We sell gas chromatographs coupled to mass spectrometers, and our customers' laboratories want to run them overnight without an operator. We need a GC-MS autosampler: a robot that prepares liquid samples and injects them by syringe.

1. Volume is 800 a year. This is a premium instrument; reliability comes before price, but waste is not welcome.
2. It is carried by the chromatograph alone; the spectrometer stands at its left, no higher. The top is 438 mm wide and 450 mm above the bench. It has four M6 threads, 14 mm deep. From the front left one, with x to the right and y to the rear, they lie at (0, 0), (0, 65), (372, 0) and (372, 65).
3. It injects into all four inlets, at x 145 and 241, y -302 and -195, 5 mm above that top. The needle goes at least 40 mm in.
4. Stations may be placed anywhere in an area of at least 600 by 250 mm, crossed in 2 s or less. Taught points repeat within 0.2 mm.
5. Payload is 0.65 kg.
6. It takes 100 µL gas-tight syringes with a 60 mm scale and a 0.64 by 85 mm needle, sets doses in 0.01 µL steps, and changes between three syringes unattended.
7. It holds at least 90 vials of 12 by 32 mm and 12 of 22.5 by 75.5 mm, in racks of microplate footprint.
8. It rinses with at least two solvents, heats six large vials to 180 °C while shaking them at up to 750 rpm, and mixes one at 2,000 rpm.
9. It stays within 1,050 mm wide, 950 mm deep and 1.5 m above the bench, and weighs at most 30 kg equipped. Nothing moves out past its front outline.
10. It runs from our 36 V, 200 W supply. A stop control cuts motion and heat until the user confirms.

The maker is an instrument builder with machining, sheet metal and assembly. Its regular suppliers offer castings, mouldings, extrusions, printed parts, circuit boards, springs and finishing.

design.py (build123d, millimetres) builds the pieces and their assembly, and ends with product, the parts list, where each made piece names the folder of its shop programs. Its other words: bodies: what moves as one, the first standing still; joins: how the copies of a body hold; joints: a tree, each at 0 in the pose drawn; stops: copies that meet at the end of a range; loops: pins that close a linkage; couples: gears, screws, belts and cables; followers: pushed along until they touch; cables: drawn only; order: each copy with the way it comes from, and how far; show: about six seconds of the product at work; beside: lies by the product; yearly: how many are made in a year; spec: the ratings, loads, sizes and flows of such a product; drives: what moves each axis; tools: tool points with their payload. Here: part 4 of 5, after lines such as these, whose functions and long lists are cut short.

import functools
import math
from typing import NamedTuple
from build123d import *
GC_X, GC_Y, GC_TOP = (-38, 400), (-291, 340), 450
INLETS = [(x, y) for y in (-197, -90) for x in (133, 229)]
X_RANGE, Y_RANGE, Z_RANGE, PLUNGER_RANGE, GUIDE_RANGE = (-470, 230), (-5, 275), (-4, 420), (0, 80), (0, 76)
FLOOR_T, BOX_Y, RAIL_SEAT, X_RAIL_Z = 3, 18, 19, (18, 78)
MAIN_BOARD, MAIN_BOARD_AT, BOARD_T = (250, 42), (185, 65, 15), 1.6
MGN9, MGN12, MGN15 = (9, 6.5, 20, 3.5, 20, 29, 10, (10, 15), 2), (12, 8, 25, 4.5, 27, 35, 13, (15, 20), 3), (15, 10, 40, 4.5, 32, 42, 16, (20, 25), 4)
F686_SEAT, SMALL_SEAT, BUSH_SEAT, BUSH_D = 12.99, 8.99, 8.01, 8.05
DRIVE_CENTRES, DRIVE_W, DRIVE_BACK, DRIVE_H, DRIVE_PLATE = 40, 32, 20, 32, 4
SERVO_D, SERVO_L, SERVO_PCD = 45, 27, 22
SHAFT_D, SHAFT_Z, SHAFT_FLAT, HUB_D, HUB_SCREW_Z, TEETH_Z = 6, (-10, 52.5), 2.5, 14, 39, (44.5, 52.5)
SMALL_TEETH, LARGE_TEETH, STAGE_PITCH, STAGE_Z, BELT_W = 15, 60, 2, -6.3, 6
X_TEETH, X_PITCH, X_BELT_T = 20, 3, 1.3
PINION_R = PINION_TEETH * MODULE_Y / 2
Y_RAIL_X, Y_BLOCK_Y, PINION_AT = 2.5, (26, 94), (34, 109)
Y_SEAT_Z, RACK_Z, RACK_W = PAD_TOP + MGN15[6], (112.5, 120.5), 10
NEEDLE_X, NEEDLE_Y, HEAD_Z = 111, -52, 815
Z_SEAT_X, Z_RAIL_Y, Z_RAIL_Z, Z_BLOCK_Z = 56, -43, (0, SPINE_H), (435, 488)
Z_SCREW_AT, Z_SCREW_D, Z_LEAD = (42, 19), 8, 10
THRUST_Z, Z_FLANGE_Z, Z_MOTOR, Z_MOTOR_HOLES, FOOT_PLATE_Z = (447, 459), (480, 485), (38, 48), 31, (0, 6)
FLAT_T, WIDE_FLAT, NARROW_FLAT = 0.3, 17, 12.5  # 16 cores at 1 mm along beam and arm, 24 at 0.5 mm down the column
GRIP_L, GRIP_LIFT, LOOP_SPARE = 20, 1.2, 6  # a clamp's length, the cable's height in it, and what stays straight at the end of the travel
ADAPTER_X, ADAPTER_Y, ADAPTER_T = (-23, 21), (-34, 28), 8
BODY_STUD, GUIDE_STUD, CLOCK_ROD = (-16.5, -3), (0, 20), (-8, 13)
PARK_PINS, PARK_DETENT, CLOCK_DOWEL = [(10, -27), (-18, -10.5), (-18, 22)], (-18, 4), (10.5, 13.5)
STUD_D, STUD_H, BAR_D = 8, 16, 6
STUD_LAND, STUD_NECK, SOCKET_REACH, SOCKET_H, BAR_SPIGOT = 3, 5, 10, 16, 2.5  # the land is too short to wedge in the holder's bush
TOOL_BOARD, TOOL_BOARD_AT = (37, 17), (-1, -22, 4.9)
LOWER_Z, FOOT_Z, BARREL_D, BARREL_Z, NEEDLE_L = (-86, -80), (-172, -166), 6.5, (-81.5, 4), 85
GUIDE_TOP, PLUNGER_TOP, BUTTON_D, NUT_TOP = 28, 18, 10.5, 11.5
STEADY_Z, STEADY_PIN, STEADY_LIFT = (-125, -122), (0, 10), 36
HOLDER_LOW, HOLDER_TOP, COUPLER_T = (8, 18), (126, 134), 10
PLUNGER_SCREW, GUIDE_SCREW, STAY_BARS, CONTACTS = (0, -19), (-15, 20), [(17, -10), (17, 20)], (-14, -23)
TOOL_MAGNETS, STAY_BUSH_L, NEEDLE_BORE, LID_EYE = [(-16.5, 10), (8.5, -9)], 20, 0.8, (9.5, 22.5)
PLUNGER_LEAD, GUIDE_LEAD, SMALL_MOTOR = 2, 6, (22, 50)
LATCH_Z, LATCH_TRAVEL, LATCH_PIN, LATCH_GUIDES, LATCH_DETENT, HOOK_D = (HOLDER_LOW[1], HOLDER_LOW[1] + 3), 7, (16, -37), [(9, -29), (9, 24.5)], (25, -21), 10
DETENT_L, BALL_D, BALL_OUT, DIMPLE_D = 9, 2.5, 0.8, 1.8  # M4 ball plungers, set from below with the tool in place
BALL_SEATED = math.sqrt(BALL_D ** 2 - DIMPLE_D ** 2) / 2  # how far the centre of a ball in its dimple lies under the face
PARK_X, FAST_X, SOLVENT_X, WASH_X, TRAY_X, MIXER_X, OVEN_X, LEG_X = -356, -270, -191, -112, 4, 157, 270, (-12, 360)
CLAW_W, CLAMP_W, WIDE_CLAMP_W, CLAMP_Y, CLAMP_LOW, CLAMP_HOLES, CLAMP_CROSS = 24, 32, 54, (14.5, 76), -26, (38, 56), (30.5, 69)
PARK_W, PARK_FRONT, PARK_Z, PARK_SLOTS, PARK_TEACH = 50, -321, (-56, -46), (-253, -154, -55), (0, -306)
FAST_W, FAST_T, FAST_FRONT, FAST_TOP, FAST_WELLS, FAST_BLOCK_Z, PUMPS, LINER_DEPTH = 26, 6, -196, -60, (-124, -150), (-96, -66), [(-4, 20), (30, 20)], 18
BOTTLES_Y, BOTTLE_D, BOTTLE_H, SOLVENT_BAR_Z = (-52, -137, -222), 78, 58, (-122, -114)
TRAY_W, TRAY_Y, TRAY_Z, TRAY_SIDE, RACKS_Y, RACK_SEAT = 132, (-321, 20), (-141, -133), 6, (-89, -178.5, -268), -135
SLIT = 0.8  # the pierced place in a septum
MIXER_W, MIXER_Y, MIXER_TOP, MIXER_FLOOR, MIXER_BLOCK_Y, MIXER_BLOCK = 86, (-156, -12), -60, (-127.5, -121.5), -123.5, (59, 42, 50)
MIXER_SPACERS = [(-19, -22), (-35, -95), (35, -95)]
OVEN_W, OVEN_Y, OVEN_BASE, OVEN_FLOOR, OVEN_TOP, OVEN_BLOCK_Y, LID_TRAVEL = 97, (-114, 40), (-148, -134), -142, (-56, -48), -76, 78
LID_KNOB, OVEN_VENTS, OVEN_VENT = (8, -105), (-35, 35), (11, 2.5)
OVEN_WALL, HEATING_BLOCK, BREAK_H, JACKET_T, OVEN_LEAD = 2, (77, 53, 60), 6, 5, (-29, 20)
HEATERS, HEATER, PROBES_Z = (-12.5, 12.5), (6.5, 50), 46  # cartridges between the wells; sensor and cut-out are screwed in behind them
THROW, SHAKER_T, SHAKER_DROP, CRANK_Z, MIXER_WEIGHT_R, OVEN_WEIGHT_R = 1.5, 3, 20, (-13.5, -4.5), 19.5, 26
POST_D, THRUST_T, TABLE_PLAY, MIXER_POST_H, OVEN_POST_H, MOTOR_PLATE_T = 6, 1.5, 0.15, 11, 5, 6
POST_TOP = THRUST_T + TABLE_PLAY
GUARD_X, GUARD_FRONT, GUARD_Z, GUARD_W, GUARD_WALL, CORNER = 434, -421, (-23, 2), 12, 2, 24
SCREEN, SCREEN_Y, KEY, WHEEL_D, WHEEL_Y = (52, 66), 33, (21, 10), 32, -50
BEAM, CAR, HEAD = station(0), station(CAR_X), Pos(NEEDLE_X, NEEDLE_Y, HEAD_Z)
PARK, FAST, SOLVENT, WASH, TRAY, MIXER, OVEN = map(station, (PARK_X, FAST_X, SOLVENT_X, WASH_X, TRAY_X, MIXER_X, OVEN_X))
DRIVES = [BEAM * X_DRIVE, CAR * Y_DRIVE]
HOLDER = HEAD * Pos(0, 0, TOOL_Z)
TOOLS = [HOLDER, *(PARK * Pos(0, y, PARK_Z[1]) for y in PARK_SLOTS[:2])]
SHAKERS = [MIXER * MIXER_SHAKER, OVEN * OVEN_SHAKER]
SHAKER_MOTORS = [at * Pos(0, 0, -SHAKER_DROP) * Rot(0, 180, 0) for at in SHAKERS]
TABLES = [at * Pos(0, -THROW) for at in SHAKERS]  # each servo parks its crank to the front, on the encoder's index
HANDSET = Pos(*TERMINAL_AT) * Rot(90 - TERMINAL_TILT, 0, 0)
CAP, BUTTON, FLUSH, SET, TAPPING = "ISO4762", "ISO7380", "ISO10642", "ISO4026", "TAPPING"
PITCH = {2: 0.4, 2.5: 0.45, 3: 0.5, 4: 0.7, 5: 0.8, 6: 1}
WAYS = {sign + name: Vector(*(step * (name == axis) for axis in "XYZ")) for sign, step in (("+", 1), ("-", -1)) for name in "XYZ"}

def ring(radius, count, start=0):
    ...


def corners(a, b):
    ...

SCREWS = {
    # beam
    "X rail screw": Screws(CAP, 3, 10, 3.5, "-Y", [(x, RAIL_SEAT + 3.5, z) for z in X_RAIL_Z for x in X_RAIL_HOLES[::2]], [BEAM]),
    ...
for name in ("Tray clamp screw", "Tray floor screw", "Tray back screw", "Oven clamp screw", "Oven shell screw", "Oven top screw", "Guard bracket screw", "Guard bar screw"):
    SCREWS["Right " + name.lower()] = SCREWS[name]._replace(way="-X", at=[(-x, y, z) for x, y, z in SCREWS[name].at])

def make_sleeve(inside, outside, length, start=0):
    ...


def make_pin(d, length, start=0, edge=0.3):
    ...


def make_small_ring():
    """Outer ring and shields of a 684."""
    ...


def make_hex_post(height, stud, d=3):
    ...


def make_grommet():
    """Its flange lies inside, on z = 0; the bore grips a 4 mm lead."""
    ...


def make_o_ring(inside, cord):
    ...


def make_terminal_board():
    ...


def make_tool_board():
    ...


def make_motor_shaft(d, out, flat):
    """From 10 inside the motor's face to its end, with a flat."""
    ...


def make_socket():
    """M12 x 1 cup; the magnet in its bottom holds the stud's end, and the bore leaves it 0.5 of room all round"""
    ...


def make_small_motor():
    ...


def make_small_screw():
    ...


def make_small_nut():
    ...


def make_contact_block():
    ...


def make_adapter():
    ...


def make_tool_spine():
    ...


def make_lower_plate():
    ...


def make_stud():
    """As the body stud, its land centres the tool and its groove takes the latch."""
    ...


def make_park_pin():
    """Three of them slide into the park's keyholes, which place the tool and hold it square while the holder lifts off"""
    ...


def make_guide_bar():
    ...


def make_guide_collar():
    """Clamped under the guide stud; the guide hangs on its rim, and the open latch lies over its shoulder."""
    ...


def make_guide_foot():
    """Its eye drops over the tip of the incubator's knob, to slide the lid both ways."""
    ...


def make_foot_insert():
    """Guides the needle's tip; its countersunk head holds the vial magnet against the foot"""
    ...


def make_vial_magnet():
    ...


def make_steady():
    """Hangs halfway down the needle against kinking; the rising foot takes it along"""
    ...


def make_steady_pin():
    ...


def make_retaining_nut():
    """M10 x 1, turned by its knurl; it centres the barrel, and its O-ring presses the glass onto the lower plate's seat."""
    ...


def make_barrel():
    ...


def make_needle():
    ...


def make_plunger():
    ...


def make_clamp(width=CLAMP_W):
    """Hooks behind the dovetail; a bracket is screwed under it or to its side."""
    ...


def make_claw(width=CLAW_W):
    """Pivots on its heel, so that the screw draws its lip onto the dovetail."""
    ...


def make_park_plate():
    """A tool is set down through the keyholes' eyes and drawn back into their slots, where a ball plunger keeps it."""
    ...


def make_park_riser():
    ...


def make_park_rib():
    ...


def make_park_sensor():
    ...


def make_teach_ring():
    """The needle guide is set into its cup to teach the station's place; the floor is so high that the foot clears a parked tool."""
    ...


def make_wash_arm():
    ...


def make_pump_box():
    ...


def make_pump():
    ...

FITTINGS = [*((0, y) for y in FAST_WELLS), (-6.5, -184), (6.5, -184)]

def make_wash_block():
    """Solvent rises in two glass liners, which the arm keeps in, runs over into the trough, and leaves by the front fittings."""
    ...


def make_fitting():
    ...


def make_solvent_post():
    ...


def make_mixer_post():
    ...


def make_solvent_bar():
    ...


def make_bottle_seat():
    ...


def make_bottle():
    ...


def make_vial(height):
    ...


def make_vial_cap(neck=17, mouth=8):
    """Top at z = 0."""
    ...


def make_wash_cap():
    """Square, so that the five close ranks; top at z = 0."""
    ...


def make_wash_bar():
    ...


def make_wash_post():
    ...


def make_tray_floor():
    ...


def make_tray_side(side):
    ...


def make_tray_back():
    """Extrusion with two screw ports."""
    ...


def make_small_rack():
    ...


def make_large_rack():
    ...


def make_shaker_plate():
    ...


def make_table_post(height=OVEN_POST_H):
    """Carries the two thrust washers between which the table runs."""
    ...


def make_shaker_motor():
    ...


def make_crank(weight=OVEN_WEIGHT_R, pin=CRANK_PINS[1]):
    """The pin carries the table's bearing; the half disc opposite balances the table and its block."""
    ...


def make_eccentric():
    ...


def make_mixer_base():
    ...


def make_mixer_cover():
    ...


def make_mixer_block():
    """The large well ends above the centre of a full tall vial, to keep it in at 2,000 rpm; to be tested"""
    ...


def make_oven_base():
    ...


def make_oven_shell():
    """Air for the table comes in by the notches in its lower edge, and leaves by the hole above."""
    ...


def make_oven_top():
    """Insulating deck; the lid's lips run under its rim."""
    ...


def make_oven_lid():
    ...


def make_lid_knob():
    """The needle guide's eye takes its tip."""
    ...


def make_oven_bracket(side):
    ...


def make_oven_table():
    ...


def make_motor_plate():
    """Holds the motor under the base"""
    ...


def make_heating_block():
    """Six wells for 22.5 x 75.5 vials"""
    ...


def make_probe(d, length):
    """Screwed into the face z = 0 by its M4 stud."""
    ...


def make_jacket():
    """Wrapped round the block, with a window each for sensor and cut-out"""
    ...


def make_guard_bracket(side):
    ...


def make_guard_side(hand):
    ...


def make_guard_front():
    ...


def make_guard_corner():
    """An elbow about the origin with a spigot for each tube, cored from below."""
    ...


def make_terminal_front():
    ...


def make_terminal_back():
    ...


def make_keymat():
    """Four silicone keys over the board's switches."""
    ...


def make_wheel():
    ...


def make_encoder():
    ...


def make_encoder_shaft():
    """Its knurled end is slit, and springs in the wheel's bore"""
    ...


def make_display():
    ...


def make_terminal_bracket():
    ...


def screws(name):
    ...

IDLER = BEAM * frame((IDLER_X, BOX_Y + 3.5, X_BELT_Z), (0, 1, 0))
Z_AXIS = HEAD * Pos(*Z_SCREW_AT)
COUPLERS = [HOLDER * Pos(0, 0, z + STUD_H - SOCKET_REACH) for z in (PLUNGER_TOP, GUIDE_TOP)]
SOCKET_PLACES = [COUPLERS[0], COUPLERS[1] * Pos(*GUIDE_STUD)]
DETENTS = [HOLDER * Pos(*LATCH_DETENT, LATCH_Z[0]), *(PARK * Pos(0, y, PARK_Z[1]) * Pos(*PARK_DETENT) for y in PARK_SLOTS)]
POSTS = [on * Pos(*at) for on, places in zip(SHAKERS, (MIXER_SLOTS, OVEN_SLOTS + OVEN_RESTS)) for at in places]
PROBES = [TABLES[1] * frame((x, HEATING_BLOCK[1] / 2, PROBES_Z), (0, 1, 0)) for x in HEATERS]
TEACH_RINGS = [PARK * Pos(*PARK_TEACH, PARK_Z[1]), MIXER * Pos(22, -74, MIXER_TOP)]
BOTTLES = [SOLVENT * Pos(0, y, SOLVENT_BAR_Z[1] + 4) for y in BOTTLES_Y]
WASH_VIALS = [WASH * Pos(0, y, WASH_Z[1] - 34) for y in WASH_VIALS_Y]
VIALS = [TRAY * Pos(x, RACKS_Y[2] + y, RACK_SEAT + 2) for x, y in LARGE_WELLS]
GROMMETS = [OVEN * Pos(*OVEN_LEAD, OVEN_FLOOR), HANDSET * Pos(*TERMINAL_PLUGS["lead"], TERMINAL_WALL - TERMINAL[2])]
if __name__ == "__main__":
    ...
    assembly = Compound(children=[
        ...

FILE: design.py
        *[on * Pos(*at, z) * make_sleeve(BAR_D + 0.05, BUSH_D, STAY_BUSH_L) for on, at, z in zip(COUPLERS, STAY_BARS, (0, -5))],  # Stay bush
        *[at * make_socket() for at in SOCKET_PLACES],  # Socket
        *[at * Pos(0, 0, SOCKET_REACH) * make_pin(8, 4, 0, 0.2) for at in SOCKET_PLACES],  # Socket magnet
        *[HOLDER * Pos(*at, HOLDER_LOW[0] + 0.05) * make_pin(6, 3, 0, 0.2) for at in TOOL_MAGNETS],  # Holder magnet
        *[on * Pos(*at, ADAPTER_T - 3.05) * make_pin(6, 3, 0, 0.2) for on in TOOLS for at in TOOL_MAGNETS],  # Tool magnet
        HOLDER * Pos(*PLUNGER_SCREW, HOLDER_TOP[1]) * make_small_motor(),  # Plunger motor-1
        HOLDER * Pos(*PLUNGER_SCREW) * make_small_screw(),  # Plunger screw-1
        COUPLERS[0] * Pos(*PLUNGER_SCREW) * make_small_nut(),  # Plunger nut-1
        HOLDER * Pos(*GUIDE_SCREW, HOLDER_TOP[1]) * Rot(0, 0, 90) * make_small_motor(),  # Guide motor-1
        HOLDER * Pos(*GUIDE_SCREW) * make_small_screw(),  # Guide screw-1
        COUPLERS[1] * Pos(*GUIDE_SCREW) * make_small_nut(),  # Guide nut-1
        *[HOLDER * Pos(*at, HOLDER_LOW[1] - 4.5) * make_sleeve(4, 5.6, 4) for at in (PLUNGER_SCREW, GUIDE_SCREW)],  # Screw inner ring
        *[HOLDER * Pos(*at, HOLDER_LOW[1] - 4.5) * make_small_ring() for at in (PLUNGER_SCREW, GUIDE_SCREW)],  # Screw outer ring
        HOLDER * Pos(*CONTACTS) * make_contact_block(),  # Contact block-1
        *[at * make_adapter() for at in TOOLS],  # Tool adapter
        *[at * Pos(*TOOL_BOARD_AT) * make_tool_board() for at in TOOLS],  # Tool board
        *[at * make_tool_spine() for at in TOOLS],  # Tool spine
        *[at * make_lower_plate() for at in TOOLS],  # Lower plate
        *[at * Pos(*GUIDE_STUD, z) * make_sleeve(BAR_D + 0.05, BUSH_D, 6) for at in TOOLS for z in (1, LOWER_Z[0])],  # Guide bush
        *[at * Pos(*BODY_STUD, ADAPTER_T) * make_stud() for at in TOOLS],  # Body stud
        *[at * Pos(*GUIDE_STUD, GUIDE_TOP) * make_stud() for at in TOOLS],  # Guide stud
        *[at * Pos(0, 0, PLUNGER_TOP) * make_stud() for at in TOOLS],  # Plunger stud
        *[on * Pos(*at) * make_park_pin() for on in TOOLS for at in PARK_PINS],  # Park pin
        *[at * Pos(*GUIDE_STUD, FOOT_Z[1]) * make_guide_bar() for at in TOOLS],  # Guide bar
        *[at * Pos(*GUIDE_STUD) * make_guide_collar() for at in TOOLS],  # Guide collar
        *[at * make_guide_foot() for at in TOOLS],  # Guide foot
        *[at * Pos(*CLOCK_ROD, FOOT_Z[0]) * make_pin(3, 100) for at in TOOLS],  # Clock rod
        *[at * make_foot_insert() for at in TOOLS],  # Foot insert
        *[at * make_vial_magnet() for at in TOOLS],  # Vial magnet
        *[at * make_steady() for at in TOOLS],  # Needle steady
        *[at * Pos(*STEADY_PIN) * make_steady_pin() for at in TOOLS],  # Steady pin
        *[at * make_retaining_nut() for at in TOOLS],  # Retaining nut
        *[at * Pos(0, 0, BARREL_Z[1] + 0.6) * make_o_ring(3, 1.5) for at in TOOLS],  # Barrel cushion
        *[at * make_barrel() for at in TOOLS],  # Syringe barrel
        *[at * make_needle() for at in TOOLS],  # Needle
        *[at * make_plunger() for at in TOOLS],  # Plunger
        PARK * make_clamp(WIDE_CLAMP_W),  # Wide clamp-1
        PARK * make_claw(WIDE_CLAMP_W),  # Wide claw-1
        PARK * make_park_riser(),  # Park riser-1
        PARK * make_park_plate(),  # Park plate-1
        PARK * make_park_rib(),  # Park rib-1
        *[PARK * Pos(0, y, PARK_Z[1]) * make_park_sensor() for y in PARK_SLOTS],  # Park sensor
        *[at * make_teach_ring() for at in TEACH_RINGS],  # Teach ring
        FAST * make_wash_arm(),  # Wash arm-1
        FAST * make_pump_box(),  # Pump box-1
        *[FAST * Pos(x, y, -70) * make_pump() for x, y in PUMPS],  # Wash pump
        FAST * make_wash_block(),  # Wash block-1
        *[FAST * Pos(0, y, FAST_BLOCK_Z[1] - LINER_DEPTH) * make_sleeve(5, 9, 16) for y in FAST_WELLS],  # Wash liner
        *[FAST * Pos(x, y, FAST_BLOCK_Z[0]) * make_fitting() for x, y in FITTINGS],  # Wash fitting
        SOLVENT * make_solvent_post(),  # Solvent post-1
        SOLVENT * make_solvent_bar(),  # Solvent bar-1
        *[SOLVENT * Pos(0, y, SOLVENT_BAR_Z[1]) * make_bottle_seat() for y in BOTTLES_Y],  # Bottle seat
        *[at * make_bottle() for at in BOTTLES],  # Solvent bottle
        *[at * Pos(0, 0, BOTTLE_H) * make_vial_cap(18, 6) for at in BOTTLES],  # Bottle cap
        *[at * Pos(0, 0, BOTTLE_H - 2) * make_sleeve(SLIT, 17.8, 1.5) for at in BOTTLES],  # Bottle septum
        WASH * make_wash_post(),  # Wash post-1
        WASH * make_wash_bar(),  # Wash bar-1
        *[at * make_vial(46) for at in WASH_VIALS],  # Wash vial
        *[at * Pos(0, 0, 46) * make_wash_cap() for at in WASH_VIALS],  # Wash vial cap
        *[at * Pos(0, 0, 44) * make_sleeve(SLIT, 16.8, 1.5) for at in WASH_VIALS],  # Wash septum
        TRAY * make_tray_side(-1),  # Left tray side-1
        TRAY * make_tray_side(1),  # Right tray side-1
        TRAY * make_tray_floor(),  # Tray floor-1
        TRAY * make_tray_back(),  # Tray back-1
        *[TRAY * Pos(0, y, RACK_SEAT) * make_small_rack() for y in RACKS_Y[:2]],  # Small rack
        TRAY * Pos(0, RACKS_Y[2], RACK_SEAT) * make_large_rack(),  # Large rack-1
        *[at * make_vial(75.5) for at in VIALS],  # Sample vial
        *[at * Pos(0, 0, 75.5) * make_vial_cap() for at in VIALS],  # Vial cap
        *[at * Pos(0, 0, 73.5) * make_sleeve(SLIT, 16.8, 1.5) for at in VIALS],  # Vial septum
        MIXER * make_mixer_post(),  # Mixer post-1
        MIXER * make_mixer_base(),  # Mixer base-1
        MIXER * make_mixer_cover(),  # Mixer cover-1
        *[MIXER * Pos(*at, MIXER_FLOOR[1]) * make_hex_post(60, 6) for at in MIXER_SPACERS],  # Cover spacer
        TABLES[0] * make_mixer_block(),  # Mixer block-1
        *[at * make_table_post(MIXER_POST_H) for at in POSTS[:2]],  # Mixer table post
        TABLES[0] * make_shaker_plate(),  # Shaker plate-1
        *[at * make_shaker_motor() for at in SHAKER_MOTORS],  # Shaker motor
        *[at * make_motor_shaft(4, 14, 8) for at in SHAKER_MOTORS],  # Shaker rotor
        SHAKERS[0] * make_eccentric(),  # Eccentric-1
        OVEN * make_oven_bracket(-1),  # Left oven bracket-1
        OVEN * make_oven_bracket(1),  # Right oven bracket-1
        OVEN * make_oven_base(),  # Oven base-1
        OVEN * make_oven_shell(),  # Oven shell-1
        *[at * make_grommet() for at in GROMMETS],  # Grommet
        *[at * make_table_post() for at in POSTS[2:]],  # Table post
        *[at * Pos(0, 0, z) * make_sleeve(POST_D + 0.2, 18, THRUST_T) for z in (-SHAKER_T - THRUST_T, 0) for at in POSTS],  # Thrust washer
        *[at * make_sleeve(POST_D + 0.05, POST_D + 2, SHAKER_T, -SHAKER_T) for at in POSTS[:4]],  # Slot bush
        *[at * make_sleeve(4.3, 12, 1, POST_TOP) for at in POSTS],  # Table washer
        TABLES[1] * make_oven_table(),  # Oven table-1
        SHAKERS[1] * make_motor_plate(),  # Motor plate-1
        SHAKERS[1] * make_crank(),  # Crank-1
        *[at * Pos(0, 0, -4) * make_sleeve(4, 5.6, 4) for at in TABLES],  # Crank inner ring
        *[at * Pos(0, 0, -4) * make_small_ring() for at in TABLES],  # Crank outer ring
        *[TABLES[1] * Pos(x, y) * make_sleeve(4.3, 10, BREAK_H) for x, y, _ in SCREWS["Heating block screw"].at],  # Heat break
        TABLES[1] * make_heating_block(),  # Heating block-1
        *[TABLES[1] * Pos(x, 0, BREAK_H + 4) * make_pin(HEATER[0] - 0.04, HEATER[1]) for x in HEATERS],  # Heater
        PROBES[0] * make_probe(7, 10),  # Temperature sensor-1
        PROBES[1] * make_probe(14, 12),  # Cut-out-1
        TABLES[1] * make_jacket(),  # Jacket-1
        OVEN * make_oven_top(),  # Oven top-1
        OVEN * make_oven_lid(),  # Oven lid-1
        OVEN * Pos(*LID_KNOB, OVEN_TOP[1] + 6) * make_lid_knob(),  # Lid knob-1
        BEAM * make_guard_bracket(-1),  # Left guard bracket-1
        BEAM * make_guard_bracket(1),  # Right guard bracket-1
        BEAM * Pos(-GUARD_X - GUARD_W / 2, 0, 0) * make_guard_side(-1),  # Left guard side-1
        BEAM * Pos(GUARD_X + GUARD_W / 2, 0, 0) * make_guard_side(1),  # Right guard side-1
        BEAM * make_guard_front(),  # Guard front-1
        *[BEAM * Pos(side * (GUARD_X + GUARD_W - CORNER), GUARD_FRONT + CORNER, 0) * Rot(0, 0, 45 * side - 45) * make_guard_corner() for side in (-1, 1)],  # Guard corner
        HANDSET * make_terminal_bracket(),  # Terminal bracket-1
        HANDSET * make_terminal_back(),  # Terminal back-1
        HANDSET * make_terminal_board(),  # Terminal board-1
        HANDSET * make_keymat(),  # Keymat-1
        HANDSET * Pos(0, WHEEL_Y, 0) * make_encoder(),  # Wheel encoder-1
        HANDSET * Pos(0, WHEEL_Y, 0) * make_encoder_shaft(),  # Encoder shaft-1
        HANDSET * make_terminal_front(),  # Terminal front-1
        HANDSET * make_display(),  # Display-1
        HANDSET * Pos(0, WHEEL_Y, 0) * make_wheel(),  # Wheel-1
        *screws("X rail screw"),  # X rail screw
        *screws("Left end screw"),  # Left end screw
        *screws("Right end screw"),  # Right end screw
        *screws("X drive screw"),  # X drive screw
        *screws("Beam cover screw"),  # Beam cover screw
        *screws("Rear panel screw"),  # Rear panel screw
        *screws("Trough screw"),  # Trough screw
        *screws("Tensioner screw"),  # Tensioner screw
        *screws("Idler screw"),  # Idler screw
        *screws("Main board screw"),  # Main board screw
        *screws("Servo screw"),  # Servo screw
        *screws("Hub set screw"),  # Hub set screw
        *screws("Wheel set screw"),  # Wheel set screw
        *screws("Sensor screw"),  # Sensor screw
        *screws("X block screw"),  # X block screw
        *screws("Belt clamp screw"),  # Belt clamp screw
        *screws("Hanger screw"),  # Hanger screw
        *screws("Saddle screw"),  # Saddle screw
        *screws("Y block screw"),  # Y block screw
        *screws("Y drive screw"),  # Y drive screw
        *screws("Mast screw"),  # Mast screw
        *screws("Hood screw"),  # Hood screw
        *screws("Carriage board screw"),  # Carriage board screw
        *screws("Y rail screw"),  # Y rail screw
        *screws("Rack screw"),  # Rack screw
        *screws("Arm plate screw"),  # Arm plate screw
        *screws("Arm cap screw"),  # Arm cap screw
        *screws("Head screw"),  # Head screw
        *screws("Z rail screw"),  # Z rail screw
        *screws("Z block screw"),  # Z block screw
        *screws("Z bracket screw"),  # Z bracket screw
        *screws("Foot plate screw"),  # Foot plate screw
        *screws("Z motor screw"),  # Z motor screw
        *screws("Coupling set screw"),  # Coupling set screw
        *screws("Z nut screw"),  # Z nut screw
        *screws("Nut block screw"),  # Nut block screw
        *screws("Loop bracket screw"),  # Loop bracket screw
        *screws("Head board screw"),  # Head board screw
        *screws("Holder board screw"),  # Holder board screw
        *screws("Head cover screw"),  # Head cover screw
        *screws("Window screw"),  # Window screw
        *screws("Head cap screw"),  # Head cap screw
        *screws("Holder screw"),  # Holder screw
        *screws("Stay top screw"),  # Stay top screw
        *screws("Stay foot screw"),  # Stay foot screw
        *screws("Latch pin screw"),  # Latch pin screw
        *screws("Small motor screw"),  # Small motor screw
        *screws("Adapter screw"),  # Adapter screw
        *screws("Lower plate screw"),  # Lower plate screw
        *screws("Guide foot screw"),  # Guide foot screw
        *screws("Claw screw"),  # Claw screw
        *screws("Clamp screw"),  # Clamp screw
        *screws("Leg screw"),  # Leg screw
        *screws("Host screw"),  # Host screw
        *screws("Park clamp screw"),  # Park clamp screw
        *screws("Park rib screw"),  # Park rib screw
        *screws("Pump box screw"),  # Pump box screw
        *screws("Pump set screw"),  # Pump set screw
        *screws("Wash block screw"),  # Wash block screw
        *screws("Solvent bar screw"),  # Solvent bar screw
        *screws("Seat screw"),  # Seat screw
        *screws("Wash clamp screw"),  # Wash clamp screw
        *screws("Wash toe screw"),  # Wash toe screw
        *screws("Tray clamp screw"),  # Tray clamp screw
        *screws("Tray floor screw"),  # Tray floor screw
        *screws("Tray back screw"),  # Tray back screw
        *screws("Mixer base screw"),  # Mixer base screw
        *screws("Mixer cover screw"),  # Mixer cover screw
        *screws("Mixer block screw"),  # Mixer block screw
        *screws("Mixer table screw"),  # Mixer table screw
        *screws("Shaker motor screw"),  # Shaker motor screw
        *screws("Eccentric set screw"),  # Eccentric set screw
        *screws("Table post screw"),  # Table post screw
        *screws("Motor plate screw"),  # Motor plate screw
        *screws("Heating block screw"),  # Heating block screw
        *screws("Oven clamp screw"),  # Oven clamp screw
        *screws("Oven base screw"),  # Oven base screw
        *screws("Oven shell screw"),  # Oven shell screw
        *screws("Oven top screw"),  # Oven top screw
        *screws("Lid stop screw"),  # Lid stop screw
        *screws("Guard bracket screw"),  # Guard bracket screw
        *screws("Guard bar screw"),  # Guard bar screw
        *screws("Corner screw"),  # Corner screw
        *screws("Terminal bracket screw"),  # Terminal bracket screw
        *screws("Terminal back screw"),  # Terminal back screw
        *screws("Terminal screw"),  # Terminal screw
        *screws("Right tray clamp screw"),  # Right tray clamp screw
        *screws("Right tray floor screw"),  # Right tray floor screw
        *screws("Right tray back screw"),  # Right tray back screw
        *screws("Right oven clamp screw"),  # Right oven clamp screw
        *screws("Right oven shell screw"),  # Right oven shell screw
        *screws("Right oven top screw"),  # Right oven top screw
        *screws("Right guard bracket screw"),  # Right guard bracket screw
        *screws("Right guard bar screw"),  # Right guard bar screw
    ])


# ---- What each piece is
AL, EXTRUDED, SHEET, STAINLESS, TURNED_STEEL, ACETAL = "aluminium 6061-T6", "aluminium 6063-T6", "aluminium 5052-H32", "stainless steel 304", "stainless steel 303", "acetal (POM)"
WHITE, GREY, RUBBER, BOARD = "#e6e8e9 paint", "#c3c5c8 paint", "black rubber", "green plastic"
GC_MS = "GC-MS instrument, ISQ 7610 with TRACE 1610"
X_GUIDE, Y_GUIDE, Z_GUIDE = "linear ball guide MGN12C", "linear ball guide MGN15C, preloaded", "linear ball guide MGN9C"
SERVO = "flat brushless servomotor 45 mm, 36 V 50 W, 0.13 N m, with encoder"
Z_SERVO = "brushless servomotor 38 mm, 36 V 40 W, 0.15 N m, with encoder and power-off brake"
Z_LEAD_SCREW = "lead screw 8 x 10 with preloaded polymer nut, ends machined"
PLUNGER_SERVO = "brushless lead screw servomotor 22 mm, 36 V 15 W, 0.05 N m, screw 6 x 2, 500-line encoder"
GUIDE_SERVO = "brushless lead screw servomotor 22 mm, 36 V 15 W, 0.05 N m, screw 6 x 6, 500-line encoder"
SHAKER = "brushless servomotor 28 mm, 36 V 8 W, 0.02 N m, with encoder, index and CAN speed controller"
F686, BALL_PLUNGER = "flanged ball bearing F686-2Z", "ball plunger M4 x 9 with locking patch, stainless, ball 2.5, spring 6 to 12 N"
SYRINGE, ENCODER = "gas-tight syringe 100 uL, 60 mm scale, needle 0.64 x 85", "rotary encoder 12 mm with detents, push switch and slit knurled shaft"
BOTTLE, WASH_VIAL, VIAL = "solvent bottle 100 mL with cap and septum", "wash vial 10 mL, 22.5 x 46, with cap and septum", "headspace vial 20 mL, 22.5 x 75.5, with magnetic cap and septum"


def thread(male, d, start, way, length, pitch=None):
    return {"male": male, "d": d, "pitch": pitch or PITCH[d], "from": list(start), "to": list(Vector(*start) + WAYS[way] * length)}


def block_threads(size):
    return [thread(False, 3, (x, y, size[6]), "-Z", 3.8) for x, y in corners(*size[7])]


def coupler_threads(socket, nut):
    return [thread(False, d, (*at, 0), "+Z", COUPLER_T, 1) for d, at in ((12, socket), (10, nut))]


SMALL_MOTOR_THREADS, SMALL_NUT_THREADS = [thread(False, 2, (x, 0, 0), "+Z", 5) for x in (-9, 9)], [thread(True, 10, (0, 0, 0), "+Z", COUPLER_T, 1)]
STUD_THREADS = [thread(True, 3, (0, 0, -1), "-Z", 4)]


def made(name, material, finish, **more):
    return name, {"folder": name.lower().replace(" ", "_"), "material": material, "finish": finish, **more}


def bought(name, what, finish, grams=None, **more):
    return name, {"bought": what, "finish": finish, **({"grams": grams} if grams else {}), **more}


PIECES = dict([
    bought("Chromatograph", GC_MS, "#cfd1d3 paint", 33000, threads=[thread(False, 6, (x, y, GC_TOP), "-Z", 14) for x in LEG_X for _, y, _ in SCREWS["Host screw"].at]),
    bought("GC deck", GC_MS, "black plastic", 300),
    bought("GC module", GC_MS, "#2c2e36 paint", 200),
    bought("GC inlet", GC_MS, "stainless steel", 30),
    bought("GC band", GC_MS, "black plastic", 20),
    bought("GC latch", GC_MS, "black plastic", 10),
    bought("GC bezel", GC_MS, "black plastic", 100),
    bought("GC screen", GC_MS, "#1446c8 plastic", 300),
    bought("Spectrometer", GC_MS, "#c6c9cb paint", 42000),
    bought("MS bay", GC_MS, "#47484b paint", 100),
    bought("MS valve", GC_MS, "chrome", 500),
    bought("MS lever", GC_MS, "#56575a paint", 150),
    bought("MS screen", GC_MS, "#7f93ad plastic", 60),
    bought("Power supply", "desktop power supply, 100 to 240 V in, 36 V 200 W out, with its leads", "black plastic", 1100),
    bought("Mains plug", "mains plug CEE 7/7, 230 V 16 A", "black plastic", 40),
    made("Leg foot", AL, GREY),
    made("Leg", EXTRUDED, GREY),
    made("Clamp", EXTRUDED, "aluminium"),
    made("Claw", EXTRUDED, "aluminium"),
    made("Beam", EXTRUDED, "aluminium"),
    made("Beam cover", SHEET, GREY),
    made("Rear panel", SHEET, GREY),
    made("Trough", SHEET, "aluminium"),
    made("Left end", AL, GREY),
    made("Right end", AL, GREY),
    bought("X rail", X_GUIDE, "stainless steel", 505),
    bought("X block", X_GUIDE, "stainless steel", 34, threads=block_threads(MGN12)),
    bought("Left buffer", "rubber buffer 10 x 10, M4 stud", RUBBER, 3, material="rubber", threads=[thread(True, 4, (0, 0, 0), "-Z", 6)]),
    bought("Right buffer", "polyurethane buffer 15 x 30, 90 Shore A, M4 stud", RUBBER, 9, material="rubber", threads=[thread(True, 4, (0, 0, 0), "-Z", 6)]),
    made("Tensioner", STAINLESS, "stainless steel"),
    bought("Idler shim", "bearing shim 4 x 5.6 x 0.5", "stainless steel"),
    bought("Idler nut", "ISO4032 M4", "stainless steel"),
    made("Idler", AL, "aluminium"),
    bought("Idler inner ring", "BEARING 684", "stainless steel"),
    bought("Idler outer ring", "BEARING 684", "stainless steel"),
    bought("X belt", "toothed belt 3M-6, 541 teeth, corded polyurethane, spliced endless", RUBBER, 25, material="rubber"),
    made("Drive housing", AL, "aluminium"),
    bought("Servo", SERVO, "blackened steel", 165, threads=[thread(False, 3, (x, y, 0), "+Z", 5) for x, y in ring(SERVO_PCD / 2, 3)]),
    bought("Servo rotor", SERVO, "stainless steel"),
    bought("Small pulley", "toothed pulley 15-2GT-6, bore 4 F7 with flat", "aluminium", 2),
    bought("Large pulley", "toothed pulley 60-2GT-6, bore 6", "aluminium", 21, threads=[thread(False, 3, (0, 3, STAGE_Z), "+Y", 15)]),
    bought("Stage belt", "toothed belt 160-2GT-6", RUBBER, 2, material="rubber"),
    made("Drive shaft", TURNED_STEEL, "stainless steel"),
    bought("Shaft outer ring", F686, "stainless steel", 2.2),
    bought("Shaft inner ring", F686, "stainless steel", 0.9),
    bought("X pulley", "toothed pulley 20-3M-6, bore 6", "aluminium", 9, threads=[thread(False, 3, (0, 3, HUB_SCREW_Z), "+Y", 4)]),
    made("Pinion", "brass C360", "brass"),
    bought("Board post", "hexagon spacer M3 x 12, male and female", "brass", 2, threads=[thread(True, 3, (0, 0, 0), "-Z", FLOOR_T), thread(False, 3, (0, 0, 12), "-Z", 6)]),
    made("Main board", "FR4", BOARD),
    bought("Home sensor", "Hall switch 16 x 8 x 4, 3.3 V, omnipolar, on at 2.5 mT", "black plastic", 2),
    bought("Home magnet", "MAGNET 4x2", "nickel"),
    made("Carriage", EXTRUDED, "aluminium"),
    made("Belt clamp", "PA12", "black plastic"),
    made("Hanger", SHEET, "aluminium"),
    bought("Cable clamp", "self-adhesive clamp for 17 mm flat cable, 14 long, PA66", "white plastic", 1),
    made("Riser", AL, "aluminium"),
    bought("Saddle dowel", "ISO2338 4x24", "stainless steel"),
    made("Deck", AL, "aluminium"),
    bought("Y block", Y_GUIDE, "stainless steel", 59, threads=block_threads(MGN15)),
    made("Cable mast", SHEET, "aluminium"),
    made("Hood", SHEET, GREY),
    bought("Hood post", "STANDOFF M3x8", "zinc steel"),
    made("Carriage board", "FR4", BOARD),
    made("Cross arm", EXTRUDED, WHITE),
    bought("Y rail", Y_GUIDE, "stainless steel", 420),
    made("Y rack", TURNED_STEEL, "stainless steel"),
    made("Arm plate", AL, WHITE),
    made("Arm cap", SHEET, WHITE),
    bought("Arm pad", "self-adhesive rubber pad 20 x 10 x 2, 60 Shore A", RUBBER, 0.5, material="rubber"),
    bought("Thin bumper", "self-adhesive rubber bumper 6 x 2", RUBBER, 0.1, material="rubber"),
    bought("Bumper", "self-adhesive polyurethane bumper 8 x 6, 90 Shore A", RUBBER, 0.4, material="rubber"),
    bought("Head dowel", "ISO2338 3x8", "stainless steel"),
    made("Spine", EXTRUDED, WHITE),
    made("Head cover", "PC-ABS", "#eef0f1 plastic"),
    made("Window", "PC", "#9a8672 clear"),
    made("Head cap", "PC-ABS", "#232325 plastic"),
    bought("Status lamp", "LED indicator 16 x 21, blue, with built-in resistor, 3.3 V 20 mA", "#7fa8e0 plastic", 2),
    bought("Head post", "hexagon spacer M3 x 5, male and female", "brass", 1, threads=[thread(True, 3, (0, 0, 0), "-Z", 4), thread(False, 3, (0, 0, 5), "-Z", 4.2)]),
    made("Head board", "FR4", BOARD),
    bought("Z rail", Z_GUIDE, "stainless steel", 190),
    bought("Z block", Z_GUIDE, "stainless steel", 16, threads=block_threads(MGN9)),
    made("Z bracket", EXTRUDED, "aluminium"),
    made("Foot plate", AL, "aluminium"),
    bought("Z motor", Z_SERVO, "blackened steel", 255),
    bought("Z rotor", Z_SERVO, "stainless steel"),
    bought("Z coupling", "flexible shaft coupling 15 x 18, bores 5 and 6", "aluminium", 8, threads=[thread(False, 3, (0, -7.5, z), "+Y", 5) for _, _, z in SCREWS["Coupling set screw"].at]),
    bought("Z lock nut", "ISO4035 M6", "stainless steel"),
    bought("Z screw", Z_LEAD_SCREW, "stainless steel", 160, threads=[thread(True, 6, (0, 0, THRUST_Z[1] + 1), "+Z", 12)]),
    bought("Z nut", Z_LEAD_SCREW, "black plastic", 6),
    made("Nut block", AL, "aluminium"),
    made("Slide", AL, "aluminium"),
    bought("Nut block dowel", "ISO2338 3x12", "stainless steel"),
    made("Loop bracket", SHEET, "aluminium"),
    bought("Narrow cable clamp", "self-adhesive clamp for 12.5 mm flat cable, PA66", "white plastic", 0.8),
    made("Holder board", "FR4", BOARD),
    made("Holder top", AL, "black paint"),
    made("Holder bottom", AL, "black paint"),

    bought("Holder bush", "drill bush DIN 179 A 8 x 12 x 10, hardened", "steel", 4.8),
    bought("Clock dowel", "ISO2338 4x14", "stainless steel"),
    made("Latch", STAINLESS, "stainless steel"),
    made("Latch pin", TURNED_STEEL, "stainless steel"),
    bought("Shoulder screw", "shoulder screw DIN 923 M3 x 3", "stainless steel", 1, threads=[thread(True, 3, (0, 0, 0), "-Z", 4.5)]),
    bought("Detent", BALL_PLUNGER, "stainless steel", 0.6, threads=[thread(True, 4, (0, 0, 0), "-Z", DETENT_L)]),
    bought("Detent ball", BALL_PLUNGER, "stainless steel"),
    made("Stay bar", TURNED_STEEL, "stainless steel"),
    made("Plunger coupler", AL, "aluminium", threads=coupler_threads((0, 0), PLUNGER_SCREW)),
    made("Guide coupler", AL, "aluminium", threads=coupler_threads(GUIDE_STUD, GUIDE_SCREW)),
    bought("Stay bush", "polymer plain bearing 6 x 8 x 20", "#d8c98a plastic", 0.6),
    made("Socket", TURNED_STEEL, "stainless steel", threads=[thread(True, 12, (0, 0, 0), "+Z", 8, 1)]),
    bought("Socket magnet", "MAGNET 8x4", "nickel"),
    bought("Holder magnet", "MAGNET 6x3", "nickel"),
    bought("Tool magnet", "MAGNET 6x3", "nickel"),
    bought("Plunger motor", PLUNGER_SERVO, "blackened steel", 75, threads=SMALL_MOTOR_THREADS),
    bought("Plunger screw", PLUNGER_SERVO, "stainless steel", 40),
    bought("Plunger nut", PLUNGER_SERVO, "black plastic", 1, threads=SMALL_NUT_THREADS),
    bought("Guide motor", GUIDE_SERVO, "blackened steel", 75, threads=SMALL_MOTOR_THREADS),
    bought("Guide screw", GUIDE_SERVO, "stainless steel", 40),
    bought("Guide nut", GUIDE_SERVO, "black plastic", 1, threads=SMALL_NUT_THREADS),
    bought("Screw inner ring", "BEARING 684", "stainless steel"),
    bought("Screw outer ring", "BEARING 684", "stainless steel"),
    bought("Contact block", "spring contact block, 4 gilded pins, 8 across", "black plastic", 1),
    made("Tool adapter", AL, "aluminium", threads=[thread(False, 10, (0, 0, 0), "+Z", ADAPTER_T, 1)]),
    made("Tool board", "FR4", "black plastic"),
    made("Tool spine", AL, "aluminium"),
    made("Lower plate", AL, "black paint"),
    bought("Guide bush", "polymer plain bearing 6 x 8 x 6", "#d8c98a plastic", 0.2),
    made("Body stud", "stainless steel 420", "blackened steel", folder="stud", threads=STUD_THREADS),
    made("Guide stud", "stainless steel 420", "blackened steel", folder="stud", threads=STUD_THREADS),
    made("Plunger stud", "stainless steel 420", "stainless steel", folder="stud", threads=STUD_THREADS),
    made("Park pin", TURNED_STEEL, "stainless steel", threads=[thread(True, 3, (0, 0, 1), "+Z", 3.5)]),
    made("Guide bar", TURNED_STEEL, "stainless steel"),
    made("Guide collar", AL, "#18181a aluminium"),
    made("Guide foot", AL, "black paint"),
    bought("Clock rod", "ground stainless rod 3 h6 x 100", "stainless steel", 5.5),
    made("Foot insert", TURNED_STEEL, "stainless steel"),
    bought("Vial magnet", "countersunk samarium-cobalt ring magnet 14 x 5.2 x 5, for 300 C", "nickel", 5),
    made("Needle steady", "brass C360", "brass"),
    bought("Steady pin", "clevis pin ISO 2341 A 3 x 45", "stainless steel", 2.6),
    made("Retaining nut", TURNED_STEEL, "stainless steel", threads=[thread(True, 10, (0, 0, 1), "+Z", ADAPTER_T - 2.5, 1)]),
    bought("Barrel cushion", "ORING 3x1.5", RUBBER, material="FKM rubber"),
    bought("Syringe barrel", SYRINGE, "clear", 6, material="glass"),
    bought("Needle", SYRINGE, "stainless steel", 0.4),
    bought("Plunger", SYRINGE, "stainless steel", 4, threads=[thread(False, 3, (0, 0, PLUNGER_TOP), "-Z", 6)]),
    made("Wide clamp", EXTRUDED, WHITE),
    made("Wide claw", EXTRUDED, WHITE),
    made("Park riser", EXTRUDED, WHITE),
    made("Park plate", AL, WHITE),
    made("Park rib", SHEET, "#8c8f92 paint"),
    bought("Park sensor", "tool presence sensor strip 24 x 5, 3.3 V", "black plastic", 1),
    made("Teach ring", AL, "black paint"),
    made("Wash arm", AL, "#8a8782 paint"),
    made("Pump box", AL, "#77797c paint"),
    bought("Wash pump", "solenoid micro pump 20 x 36, 36 V 4 W, PTFE", "black plastic", 40),
    made("Wash block", ACETAL, "#ecebe6 plastic"),
    bought("Wash liner", "glass liner 9 x 16", "clear", 1.6, material="glass"),
    bought("Wash fitting", "tube fitting M5 for 1/8 inch tube", "stainless steel", 5, threads=[thread(True, 5, (0, 0, 0), "+Z", 8)]),
    made("Solvent post", AL, GREY),
    made("Solvent bar", AL, GREY),
    made("Bottle seat", ACETAL, "white plastic"),
    bought("Solvent bottle", BOTTLE, "clear", 95, material="glass"),
    bought("Bottle cap", BOTTLE, "white plastic", 2),
    bought("Bottle septum", BOTTLE, "#b9c0c8 plastic", 0.5),
    made("Wash post", AL, GREY),
    made("Wash bar", AL, "#a9aaab paint"),
    bought("Wash vial", WASH_VIAL, "clear", 11, material="glass"),
    bought("Wash vial cap", WASH_VIAL, "#9a9a9a plastic", 1),
    bought("Wash septum", WASH_VIAL, "black plastic", 0.4),
    made("Left tray side", SHEET, WHITE),
    made("Right tray side", SHEET, WHITE),
    made("Tray floor", AL, WHITE),
    made("Tray back", EXTRUDED, GREY),
    made("Small rack", "PP", "#10308c plastic"),
    made("Large rack", AL, "aluminium"),
    bought("Sample vial", VIAL, "clear", 16, material="glass"),
    bought("Vial cap", VIAL, "#dcc9a8 steel", 1.5),
    bought("Vial septum", VIAL, "#8c3a28 plastic", 0.4),
    made("Mixer post", AL, GREY),
    made("Mixer base", AL, GREY),
    made("Mixer cover", SHEET, GREY),
    bought("Cover spacer", "hexagon spacer M3 x 60, male and female", "brass", 12, threads=[thread(True, 3, (0, 0, 0), "-Z", 6), thread(False, 3, (0, 0, 60), "-Z", 6)]),
    made("Mixer block", ACETAL, "white plastic"),
    made("Mixer table post", "brass C360", "brass"),
    made("Shaker plate", STAINLESS, "stainless steel"),
    bought("Shaker motor", SHAKER, "blackened steel", 80, threads=[thread(False, 3, (x, 0, 0), "+Z", 5) for x in (-9.5, 9.5)]),
    bought("Shaker rotor", SHAKER, "stainless steel"),
    made("Eccentric", "brass C360", "brass"),
    made("Left oven bracket", SHEET, GREY),
    made("Right oven bracket", SHEET, GREY),
    made("Oven base", AL, WHITE),
    made("Oven shell", EXTRUDED, "#a4a2a3 paint"),
    bought("Grommet", "strain relief grommet for a 4 mm lead in a 6.8 mm hole", RUBBER, 0.3, material="rubber"),
    made("Table post", "brass C360", "brass"),
    bought("Thrust washer", "self-lubricating PEEK thrust washer 6.2 x 18 x 1.5, for 250 C", "black plastic", 0.5),
    bought("Slot bush", "self-lubricating PEEK plain bearing 6 x 8 x 3, for 250 C", "black plastic", 0.1),
    bought("Table washer", "large washer ISO 7093, 4.3 x 12 x 1", "stainless steel", 0.8),
    made("Oven table", STAINLESS, "stainless steel"),
    made("Motor plate", AL, "aluminium"),
    made("Crank", "brass C360", "brass"),
    bought("Crank inner ring", "BEARING 684", "stainless steel"),
    bought("Crank outer ring", "BEARING 684", "stainless steel"),
    bought("Heat break", "steatite spacer 4.3 x 10 x 6", "white paint", 1),
    made("Heating block", AL, "aluminium"),
    bought("Heater", "cartridge heater 6.5 x 50, 36 V 40 W", "stainless steel", 8),
    bought("Temperature sensor", "screw-in Pt1000 sensor M4, for 250 C", "stainless steel", 3, threads=[thread(True, 4, (0, 0, 0), "-Z", 4)]),
    bought("Cut-out", "ceramic thermostat 230 C with thermal fuse, M4 stud", "white paint", 6, threads=[thread(True, 4, (0, 0, 0), "-Z", 4)]),
    bought("Jacket", "aerogel blanket 5 mm, faced with glass cloth, for 650 C", "#d8d6d0 plastic", 14, material="felt"),
    made("Oven top", "phenolic laminate", "#3a3330 plastic"),
    made("Oven lid", EXTRUDED, WHITE),
    made("Lid knob", TURNED_STEEL, "stainless steel"),
    made("Left guard bracket", AL, GREY),
    made("Right guard bracket", AL, GREY),
    made("Left guard side", EXTRUDED, WHITE),
    made("Right guard side", EXTRUDED, WHITE),
    made("Guard front", EXTRUDED, WHITE),
    made("Guard corner", "ABS", "white plastic"),
    made("Terminal bracket", STAINLESS, "#8f9092 paint"),
    made("Terminal back", "ABS", "#949597 plastic"),
    made("Terminal board", "FR4", BOARD),
    made("Keymat", "silicone", "#26272a rubber"),
    bought("Wheel encoder", ENCODER, "stainless steel", 2),
    bought("Encoder shaft", ENCODER, "black plastic", 0.5),
    made("Terminal front", "ABS", "#949597 plastic"),
    bought("Display", "graphic LCD module 3.2 inch, SPI, 3.3 V, with backlight", "#dcf0fa plastic", 28),
    made("Wheel", "ABS", "#a3a19e plastic"),
    *(bought(name, f"{s.kind} {'' if s.kind == TAPPING else 'M'}{s.d:g}x{s.length:g}", "stainless steel") for name, s in SCREWS.items()),
])


# ---- Names of copies
def one(*names, k=1):
    return [f"{name}-{k}" for name in names]


def some(name, *numbers):
    return [f"{name}-{k}" for k in numbers]


def many(name, count):
    return some(name, *range(1, count + 1))


def bolts(*names, k=None):
    """All copies of these screws, or those of their k-th sub-assembly."""
    return [copy for name in names for n, s in [(len(SCREWS[name].at), SCREWS[name])] for copy in many(name, n * len(s.frames))[slice((k - 1) * n, k * n) if k else slice(None)]]


def point(on, *at):
    return [round(v, 3) for v in (on * Pos(*at)).position]


def heading(on, way):
    way = WAYS[way] if isinstance(way, str) else Vector(*way).normalized()
    return [round(v, 4) + 0 for v in (on * Pos(way)).position - on.position]


# ---- What moves as one
def drive_output(k, wheel):
    return [*one("Drive shaft", "Large pulley", "Hub set screw", "Wheel set screw", k=k), wheel, *some("Shaft inner ring", 2 * k - 1, 2 * k)]


BODIES = {
    "frame": [],
    "x output": drive_output(1, "X pulley-1"),
    "x motor": one("Servo rotor", "Small pulley"),
    "idler": ["Idler-1", *many("Idler outer ring", 2)],
    "carriage": [*one("Carriage", "Belt clamp", "Hanger", "Riser", "Deck", "Cable mast", "Hood", "Carriage board"), *some("Cable clamp", 2, 3), *many("Saddle dowel", 2),
                 *many("X block", 4), *many("Y block", 2), *many("Hood post", 4), "Home magnet-1",
                 *one("Drive housing", "Servo", "Stage belt", "Home sensor", "Sensor screw", k=2), *some("Shaft outer ring", 3, 4), *bolts("Servo screw", k=2),
                 *bolts("X block screw", "Belt clamp screw", "Hanger screw", "Saddle screw", "Y block screw", "Y drive screw", "Mast screw", "Hood screw", "Carriage board screw")],
    "y output": drive_output(2, "Pinion-1"),
    "y motor": one("Servo rotor", "Small pulley", k=2),
    "arm": [*one("Cross arm", "Y rail", "Y rack", "Arm plate", "Arm cap", "Arm pad", "Bumper", "Spine", "Head cover", "Window", "Head cap", "Status lamp", "Head board", "Z rail", "Z bracket", "Foot plate", "Z motor"),
            "Cable clamp-4", "Narrow cable clamp-1", *many("Thin bumper", 2), "Home magnet-2", *many("Head dowel", 2), *many("Head post", 4), *some("Shaft outer ring", 5, 6, 7), *one("Home sensor", "Sensor screw", k=3),
            *bolts("Y rail screw", "Rack screw", "Arm plate screw", "Arm cap screw", "Head screw", "Z rail screw", "Z bracket screw", "Foot plate screw", "Z motor screw", "Head board screw",
                   "Head cover screw", "Window screw", "Head cap screw")],
    "z spindle": [*one("Z screw", "Z rotor", "Z coupling", "Z lock nut"), *bolts("Coupling set screw"), *some("Shaft inner ring", 5, 6, 7)],
    "holder": [*one("Slide", "Nut block", "Z nut", "Loop bracket", "Holder top", "Holder bottom", "Holder bush", "Clock dowel", "Detent", "Plunger motor", "Guide motor", "Contact block", "Holder board"),
               *many("Z block", 2), *many("Nut block dowel", 2), *many("Stay bar", 2), *many("Shoulder screw", 2), "Narrow cable clamp-2",
               *many("Screw outer ring", 2), "Bumper-2", "Home magnet-3", *some("Head post", 5, 6, 7), *many("Holder magnet", 2), *many("Tool magnet", 2), *one("Home sensor", "Sensor screw", k=4),
               *bolts("Z block screw", "Z nut screw", "Nut block screw", "Loop bracket screw", "Holder screw", "Stay top screw", "Stay foot screw", "Small motor screw", "Holder board screw"),
               *one("Tool adapter", "Tool board", "Tool spine", "Lower plate", "Body stud", "Retaining nut", "Barrel cushion", "Syringe barrel", "Needle"), *many("Park pin", 3), *many("Guide bush", 2),
               *bolts("Adapter screw", "Lower plate screw", k=1)],
    "latch": one("Latch", "Latch pin", "Latch pin screw"),
    "latch ball": one("Detent ball"),
    "plunger spindle": one("Plunger screw", "Screw inner ring"),
    "plunger": one("Plunger coupler", "Stay bush", "Plunger nut", "Socket", "Socket magnet", "Plunger stud", "Plunger"),
    "guide spindle": ["Guide screw-1", "Screw inner ring-2"],
    "needle guide": [*one("Guide coupler", "Guide nut", "Guide stud", "Guide bar", "Guide collar", "Guide foot", "Guide foot screw", "Clock rod", "Foot insert", "Vial magnet"), "Home magnet-4",
                     *one("Stay bush", "Socket", "Socket magnet", k=2)],
    "steady": one("Needle steady", "Steady pin"),
    "mixer eccentric": one("Eccentric", "Shaker rotor", "Eccentric set screw", "Crank inner ring"),
    "mixer table": [*one("Shaker plate", "Crank outer ring", "Mixer block"), *bolts("Mixer block screw")],
    "oven crank": ["Crank-1", *one("Shaker rotor", "Eccentric set screw", "Crank inner ring", k=2)],
    "oven table": [*one("Oven table", "Heating block", "Temperature sensor", "Cut-out", "Jacket"), "Crank outer ring-2", *many("Heater", 2), *many("Heat break", 2), *bolts("Heating block screw")],
    "lid": one("Oven lid", "Lid knob"),
    "wheel": one("Wheel", "Encoder shaft"),
}


def joined(how, pieces, others):
    return [[a, b, how] for a, b in zip(pieces, others if len(others) > 1 else others * len(pieces))]


# Legs and stations are not listed: each claw screw squeezes the dovetail with about 2 kN, and 900 N of friction hold it along the beam
JOINS = [
    *joined("press", many("Shaft outer ring", 7), [*some("Drive housing", 1, 1, 2, 2), *some("Z bracket", 1, 1), "Foot plate-1"]),
    *joined("press", many("Shaft inner ring", 7), [*some("Drive shaft", 1, 1, 2, 2), *some("Z screw", 1, 1, 1)]),
    *joined("glue", many("Small pulley", 2), many("Servo rotor", 2)),  # anaerobic retaining compound for 150 C, which spares the servo's bearings a press; the flat carries the torque
    *joined("press", many("Idler outer ring", 2), one("Idler")),
    *joined("press", many("Screw outer ring", 2), one("Holder bottom")),
    *joined("press", many("Screw inner ring", 2), one("Plunger screw", "Guide screw")),
    *joined("press", many("Hood post", 4), one("Hood")),
    *joined("press", many("Head dowel", 2), one("Arm plate")),
    *joined("press", [*many("Saddle dowel", 2), *many("Nut block dowel", 2)], one("Riser", "Riser", "Slide", "Slide")),
    *joined("press", one("Holder bush", "Clock dowel"), one("Holder bottom")),
    *joined("press", many("Stay bush", 2), one("Plunger coupler", "Guide coupler")),
    *joined("press", one("Wheel", "Lid knob"), one("Encoder shaft", "Oven lid")),
    *joined("press", many("Crank outer ring", 2), one("Shaker plate", "Oven table")),
    *joined("press", one("Crank inner ring"), one("Eccentric")),
    *joined("glue", some("Crank inner ring", 2), one("Crank")),  # anaerobic retaining compound for 150 C; the load turns with this ring, so it needs no interference
    *joined("press", many("Grommet", 2), one("Oven base", "Terminal back")),
    *joined("glue", [*many("Cable clamp", 4), *many("Narrow cable clamp", 2)], one("Rear panel", "Hanger", "Cable mast", "Cross arm", "Spine", "Loop bracket")),
    *joined("glue", ["Arm pad-1", *many("Thin bumper", 2), *many("Bumper", 2)], one("Arm plate", "Z bracket", "Foot plate", "Arm cap", "Holder top")),
    *joined("glue", many("Home magnet", 4), one("Carriage", "Arm plate", "Nut block", "Guide coupler")),
    *joined("glue", many("Holder magnet", 2), one("Holder bottom")),
    *joined("magnet", many("Tool magnet", 2), many("Holder magnet", 2)),
    *joined("glue", one("Status lamp", "Display", "Jacket", "Contact block"), one("Head cap", "Terminal front", "Heating block", "Holder bottom")),  # the jacket with a silicate cement for 600 C
    *joined("rests", many("Heater", 2), one("Heating block")),
    *joined("glue", many("Socket magnet", 2), many("Socket", 2)),
    *joined("magnet", one("Plunger stud", "Guide stud"), many("Socket magnet", 2)),
    *(join for k in (1, 2, 3) for join in (
        *joined("press", some("Guide bush", 2 * k - 1, 2 * k), one("Tool adapter", "Lower plate", k=k)),
        *joined("press", one("Foot insert", k=k), one("Guide foot", k=k)), *joined("glue", one("Steady pin", k=k), one("Needle steady", k=k)),
        *joined("glue", one("Clock rod", k=k), one("Guide foot", k=k)),
        *joined("glue", [f"Tool board-{k}", *some("Tool magnet", 2 * k - 1, 2 * k)], one("Tool adapter", k=k)))),
    *joined("rests", some("Tool adapter", 2, 3), one("Park plate")),
    *joined("rests", some("Guide collar", 2, 3), some("Tool adapter", 2, 3)),
    *joined("rests", some("Steady pin", 2, 3), some("Lower plate", 2, 3)),
    *joined("glue", many("Park sensor", 3), one("Park plate")),
    *joined("glue", many("Teach ring", 2), one("Park plate", "Mixer cover")),
    *joined("rests", many("Wash liner", 2), one("Wash block")),
    *joined("rests", many("Solvent bottle", 3), many("Bottle seat", 3)),
    *joined("rests", many("Wash vial", 5), one("Wash bar")),
    *joined("rests", [*many("Small rack", 2), "Large rack-1"], one("Tray floor")),
    *joined("rests", many("Sample vial", 15), one("Large rack")),
    *joined("solder", one("Wheel encoder"), one("Terminal board")),
]


def slide(name, on, moves, at, axis, span, **more):
    return {"name": name, "type": "slide", "on": on, "moves": moves, "at": at, "axis": heading(Location(), axis), "range": list(span), **more}


def rotor(name, on, place, axis="+Z", **more):
    return {"name": name, "type": "hinge", "on": on, "moves": name, "at": point(place, 0, 0, 0), "axis": heading(place, axis), **more}


def over(x, y):
    """The joint values that put the needle over this place."""
    return {"x": x - NEEDLE_X, "y": NEEDLE_Y - y}


JOINTS = [
    slide("x", "frame", "carriage", point(CAR, 0, RAIL_SEAT, sum(X_RAIL_Z) / 2), "+X", X_RANGE),
    slide("y", "carriage", "arm", point(CAR, Y_RAIL_X, sum(Y_BLOCK_Y) / 2, Y_SEAT_Z), "-Y", Y_RANGE),
    slide("z", "arm", "holder", point(HEAD, Z_SEAT_X, Z_RAIL_Y, sum(Z_BLOCK_Z) / 2), "-Z", Z_RANGE, after={**over(*INLETS[0]), "guide": 60}),
    slide("plunger", "holder", "plunger", point(HOLDER, *STAY_BARS[0], PLUNGER_TOP), "+Z", PLUNGER_RANGE),
    slide("guide", "holder", "needle guide", point(HOLDER, *STAY_BARS[1], GUIDE_TOP), "+Z", GUIDE_RANGE),
    slide("steady", "holder", "steady", point(HOLDER, *GUIDE_STUD, STEADY_Z[1]), "+Z", (0, STEADY_LIFT)),
    slide("latch", "holder", "latch", point(HOLDER, *LATCH_GUIDES[0], LATCH_Z[0]), "-Y", (0, LATCH_TRAVEL), holds_by=one("Detent ball", "Latch")),
    slide("latch ball", "holder", "latch ball", point(DETENTS[0], 0, 0, -BALL_SEATED), "+Z", [round(BALL_SEATED - BALL_D / 2 + out, 2) for out in (-0.05, BALL_OUT)]),
    rotor("x output", "frame", DRIVES[0] * Pos(0, 0, DRIVE_H / 2), "-Z"),
    rotor("x motor", "frame", DRIVES[0] * Pos(DRIVE_CENTRES, 0, DRIVE_PLATE), "-Z"),
    rotor("idler", "frame", IDLER * Pos(0, 0, 4)),
    rotor("y output", "carriage", DRIVES[1] * Pos(0, 0, DRIVE_H / 2), "-Z"),
    rotor("y motor", "carriage", DRIVES[1] * Pos(DRIVE_CENTRES, 0, DRIVE_PLATE), "-Z"),
    rotor("z spindle", "arm", Z_AXIS * Pos(0, 0, THRUST_Z[0])),
    rotor("plunger spindle", "holder", HOLDER * Pos(*PLUNGER_SCREW, HOLDER_TOP[1]), "-Z"),
    rotor("guide spindle", "holder", HOLDER * Pos(*GUIDE_SCREW, HOLDER_TOP[1]), "-Z"),
    rotor("mixer eccentric", "frame", SHAKERS[0] * Pos(0, 0, -SHAKER_DROP)),
    rotor("mixer table", "mixer eccentric", TABLES[0] * Pos(0, 0, -2)),
    rotor("oven crank", "frame", SHAKERS[1] * Pos(0, 0, -SHAKER_DROP)),
    rotor("oven table", "oven crank", TABLES[1] * Pos(0, 0, -2)),
    slide("lid", "frame", "lid", point(OVEN, 0, 0, OVEN_TOP[1]), "+Y", (0, LID_TRAVEL), holds_by="hand"),  # the needle guide slides it, and friction keeps it
    rotor("wheel", "frame", HANDSET * Pos(0, WHEEL_Y, 5), holds_by=one("Wheel encoder", "Encoder shaft")),
]
LOOPS = [{"between": [table, "frame"], "type": "slot", "at": point(post, 0, 0, -SHAKER_T / 2), "axis": [0, 0, 1], "along": [0, 1, 0]} for table, post in (("mixer table", POSTS[0]), ("oven table", POSTS[2]))]
FOLLOWERS = [{"joint": "steady", "between": one("Needle steady", "Guide foot"), "toward": -1}, {"joint": "latch ball", "between": one("Detent ball", "Latch"), "toward": 1}]
STOPS = [{"joint": joint, "at": at, "between": one(*pair) if "-" not in pair[0] else list(pair)} for joint, span, pairs in (
    ("x", X_RANGE, [("Carriage", "Left buffer"), ("Carriage", "Right buffer")]),
    ("y", Y_RANGE, [("Arm pad-1", "Deck-1"), ("Bumper-1", "Y block-2")]),
    ("z", Z_RANGE, [("Z nut-1", "Thin bumper-1"), ("Nut block-1", "Thin bumper-2")]),
    ("plunger", PLUNGER_RANGE, [("Plunger", "Retaining nut"), ("Socket-1", "Bumper-2")]),
    ("guide", GUIDE_RANGE, [("Guide collar", "Tool adapter"), ("Socket-2", "Holder top-1")]),
    ("steady", (0, STEADY_LIFT), [("Steady pin", "Lower plate"), ("Needle steady", "Lower plate")]),
    ("latch", (0, LATCH_TRAVEL), [("Latch", "Shoulder screw")] * 2),
    ("lid", (0, LID_TRAVEL), [("Oven lid", "Lid stop screw")] * 2)) for at, pair in zip(span, pairs)]
COUPLES = [
    {"follows": "x output", "drive": "x", "ratio": 360 / (X_TEETH * X_PITCH), "between": one("X pulley", "Belt clamp"), "belt": "X belt-1"},
    {"follows": "idler", "drive": "x output", "between": one("Idler", "X pulley"), "belt": "X belt-1"},
    {"follows": "y output", "drive": "y", "ratio": math.degrees(1 / PINION_R), "between": one("Pinion", "Y rack")},
    *({"follows": f"{axis} motor", "drive": f"{axis} output", "between": one("Small pulley", "Large pulley", k=k), "belt": f"Stage belt-{k}"} for k, axis in ((1, "x"), (2, "y"))),
    *({"follows": f"{axis} spindle", "drive": axis, "ratio": 360 / lead, "between": one(f"{axis.title()} screw", f"{axis.title()} nut"), "unit": True}
      for axis, lead in (("z", Z_LEAD), ("plunger", PLUNGER_LEAD), ("guide", GUIDE_LEAD))),
]
MOTORS = [
    {"joint": "x", "by": one("Servo", "Servo rotor"), "rated": 49, "peak": 72, "speed": 500},
    {"joint": "y", "by": one("Servo", "Servo rotor", k=2), "rated": 45, "peak": 66, "speed": 400},
    {"joint": "z", "by": one("Z motor", "Z rotor"), "rated": 65, "peak": 95, "speed": 300, "brake": True},
    {"joint": "plunger", "by": one("Plunger motor", "Plunger screw"), "rated": 50, "peak": 75, "speed": 100},
    {"joint": "guide", "by": one("Guide motor", "Guide screw"), "rated": 20, "peak": 35, "speed": 300},
    *({"joint": name, "by": one("Shaker motor", "Shaker rotor", k=k), "rated": 0.02, "peak": 0.04, "speed": 6 * rpm} for k, name, rpm in ((1, "mixer eccentric", 2000), (2, "oven crank", 750))),
]


# ---- Cables and tubes
def run(body, on, *corners):
    """A corner is (x, y, z), or (x, y, z, radius of its bend)."""
    return [(body, Vector(point(on, *corner[:3])), corner[3:]) for corner in corners]


def cable(d, finish, *runs):
    """Straight from corner to corner, and round each by its own radius, by a bend of four diameters, or as the straights allow."""
    stops = [stop for part in runs for stop in part]
    spans = [b[1] - a[1] for a, b in zip(stops, stops[1:])]
    through = [(*stops[0][:2], spans[0])]
    for k, (body, at, own) in enumerate(stops[1:-1]):
        a, b = spans[k:k + 2]
        radius = own[0] if own else 2 if d == FLAT_T else max(4 * d, 8)
        back = min(radius * math.tan(math.radians(a.get_angle(b)) / 2), 0.48 * a.length, 0.48 * b.length)
        through += [(body, at - a.normalized() * back, a), (body, at + b.normalized() * back, b)] if back > 0.5 else [(body, at, a)]
    through.append((*stops[-1][:2], spans[-1]))
    return {"d": d, "finish": finish, "through": [[body, point(Location(), *at), heading(Location(), tuple(way))] for body, at, way in through]}


def rolling(fixed, moving, travel, way, legs, grip=GRIP_L):
    """Both legs leave their clamps this way (1 or -1), and are cut long enough for both ends of the travel."""
    fixed, moving = (at + way * grip / 2 for at in (fixed, moving))
    straight, radius = max(abs(moving + shift - fixed) for shift in travel) + LOOP_SPARE, abs(legs[1] - legs[0]) / 2
    return radius, (fixed + moving + way * straight) / 2 + way * radius


def plug(body, board, at, *heights):
    return run(body, board, *((*at, BOARD_T + h) for h in heights))
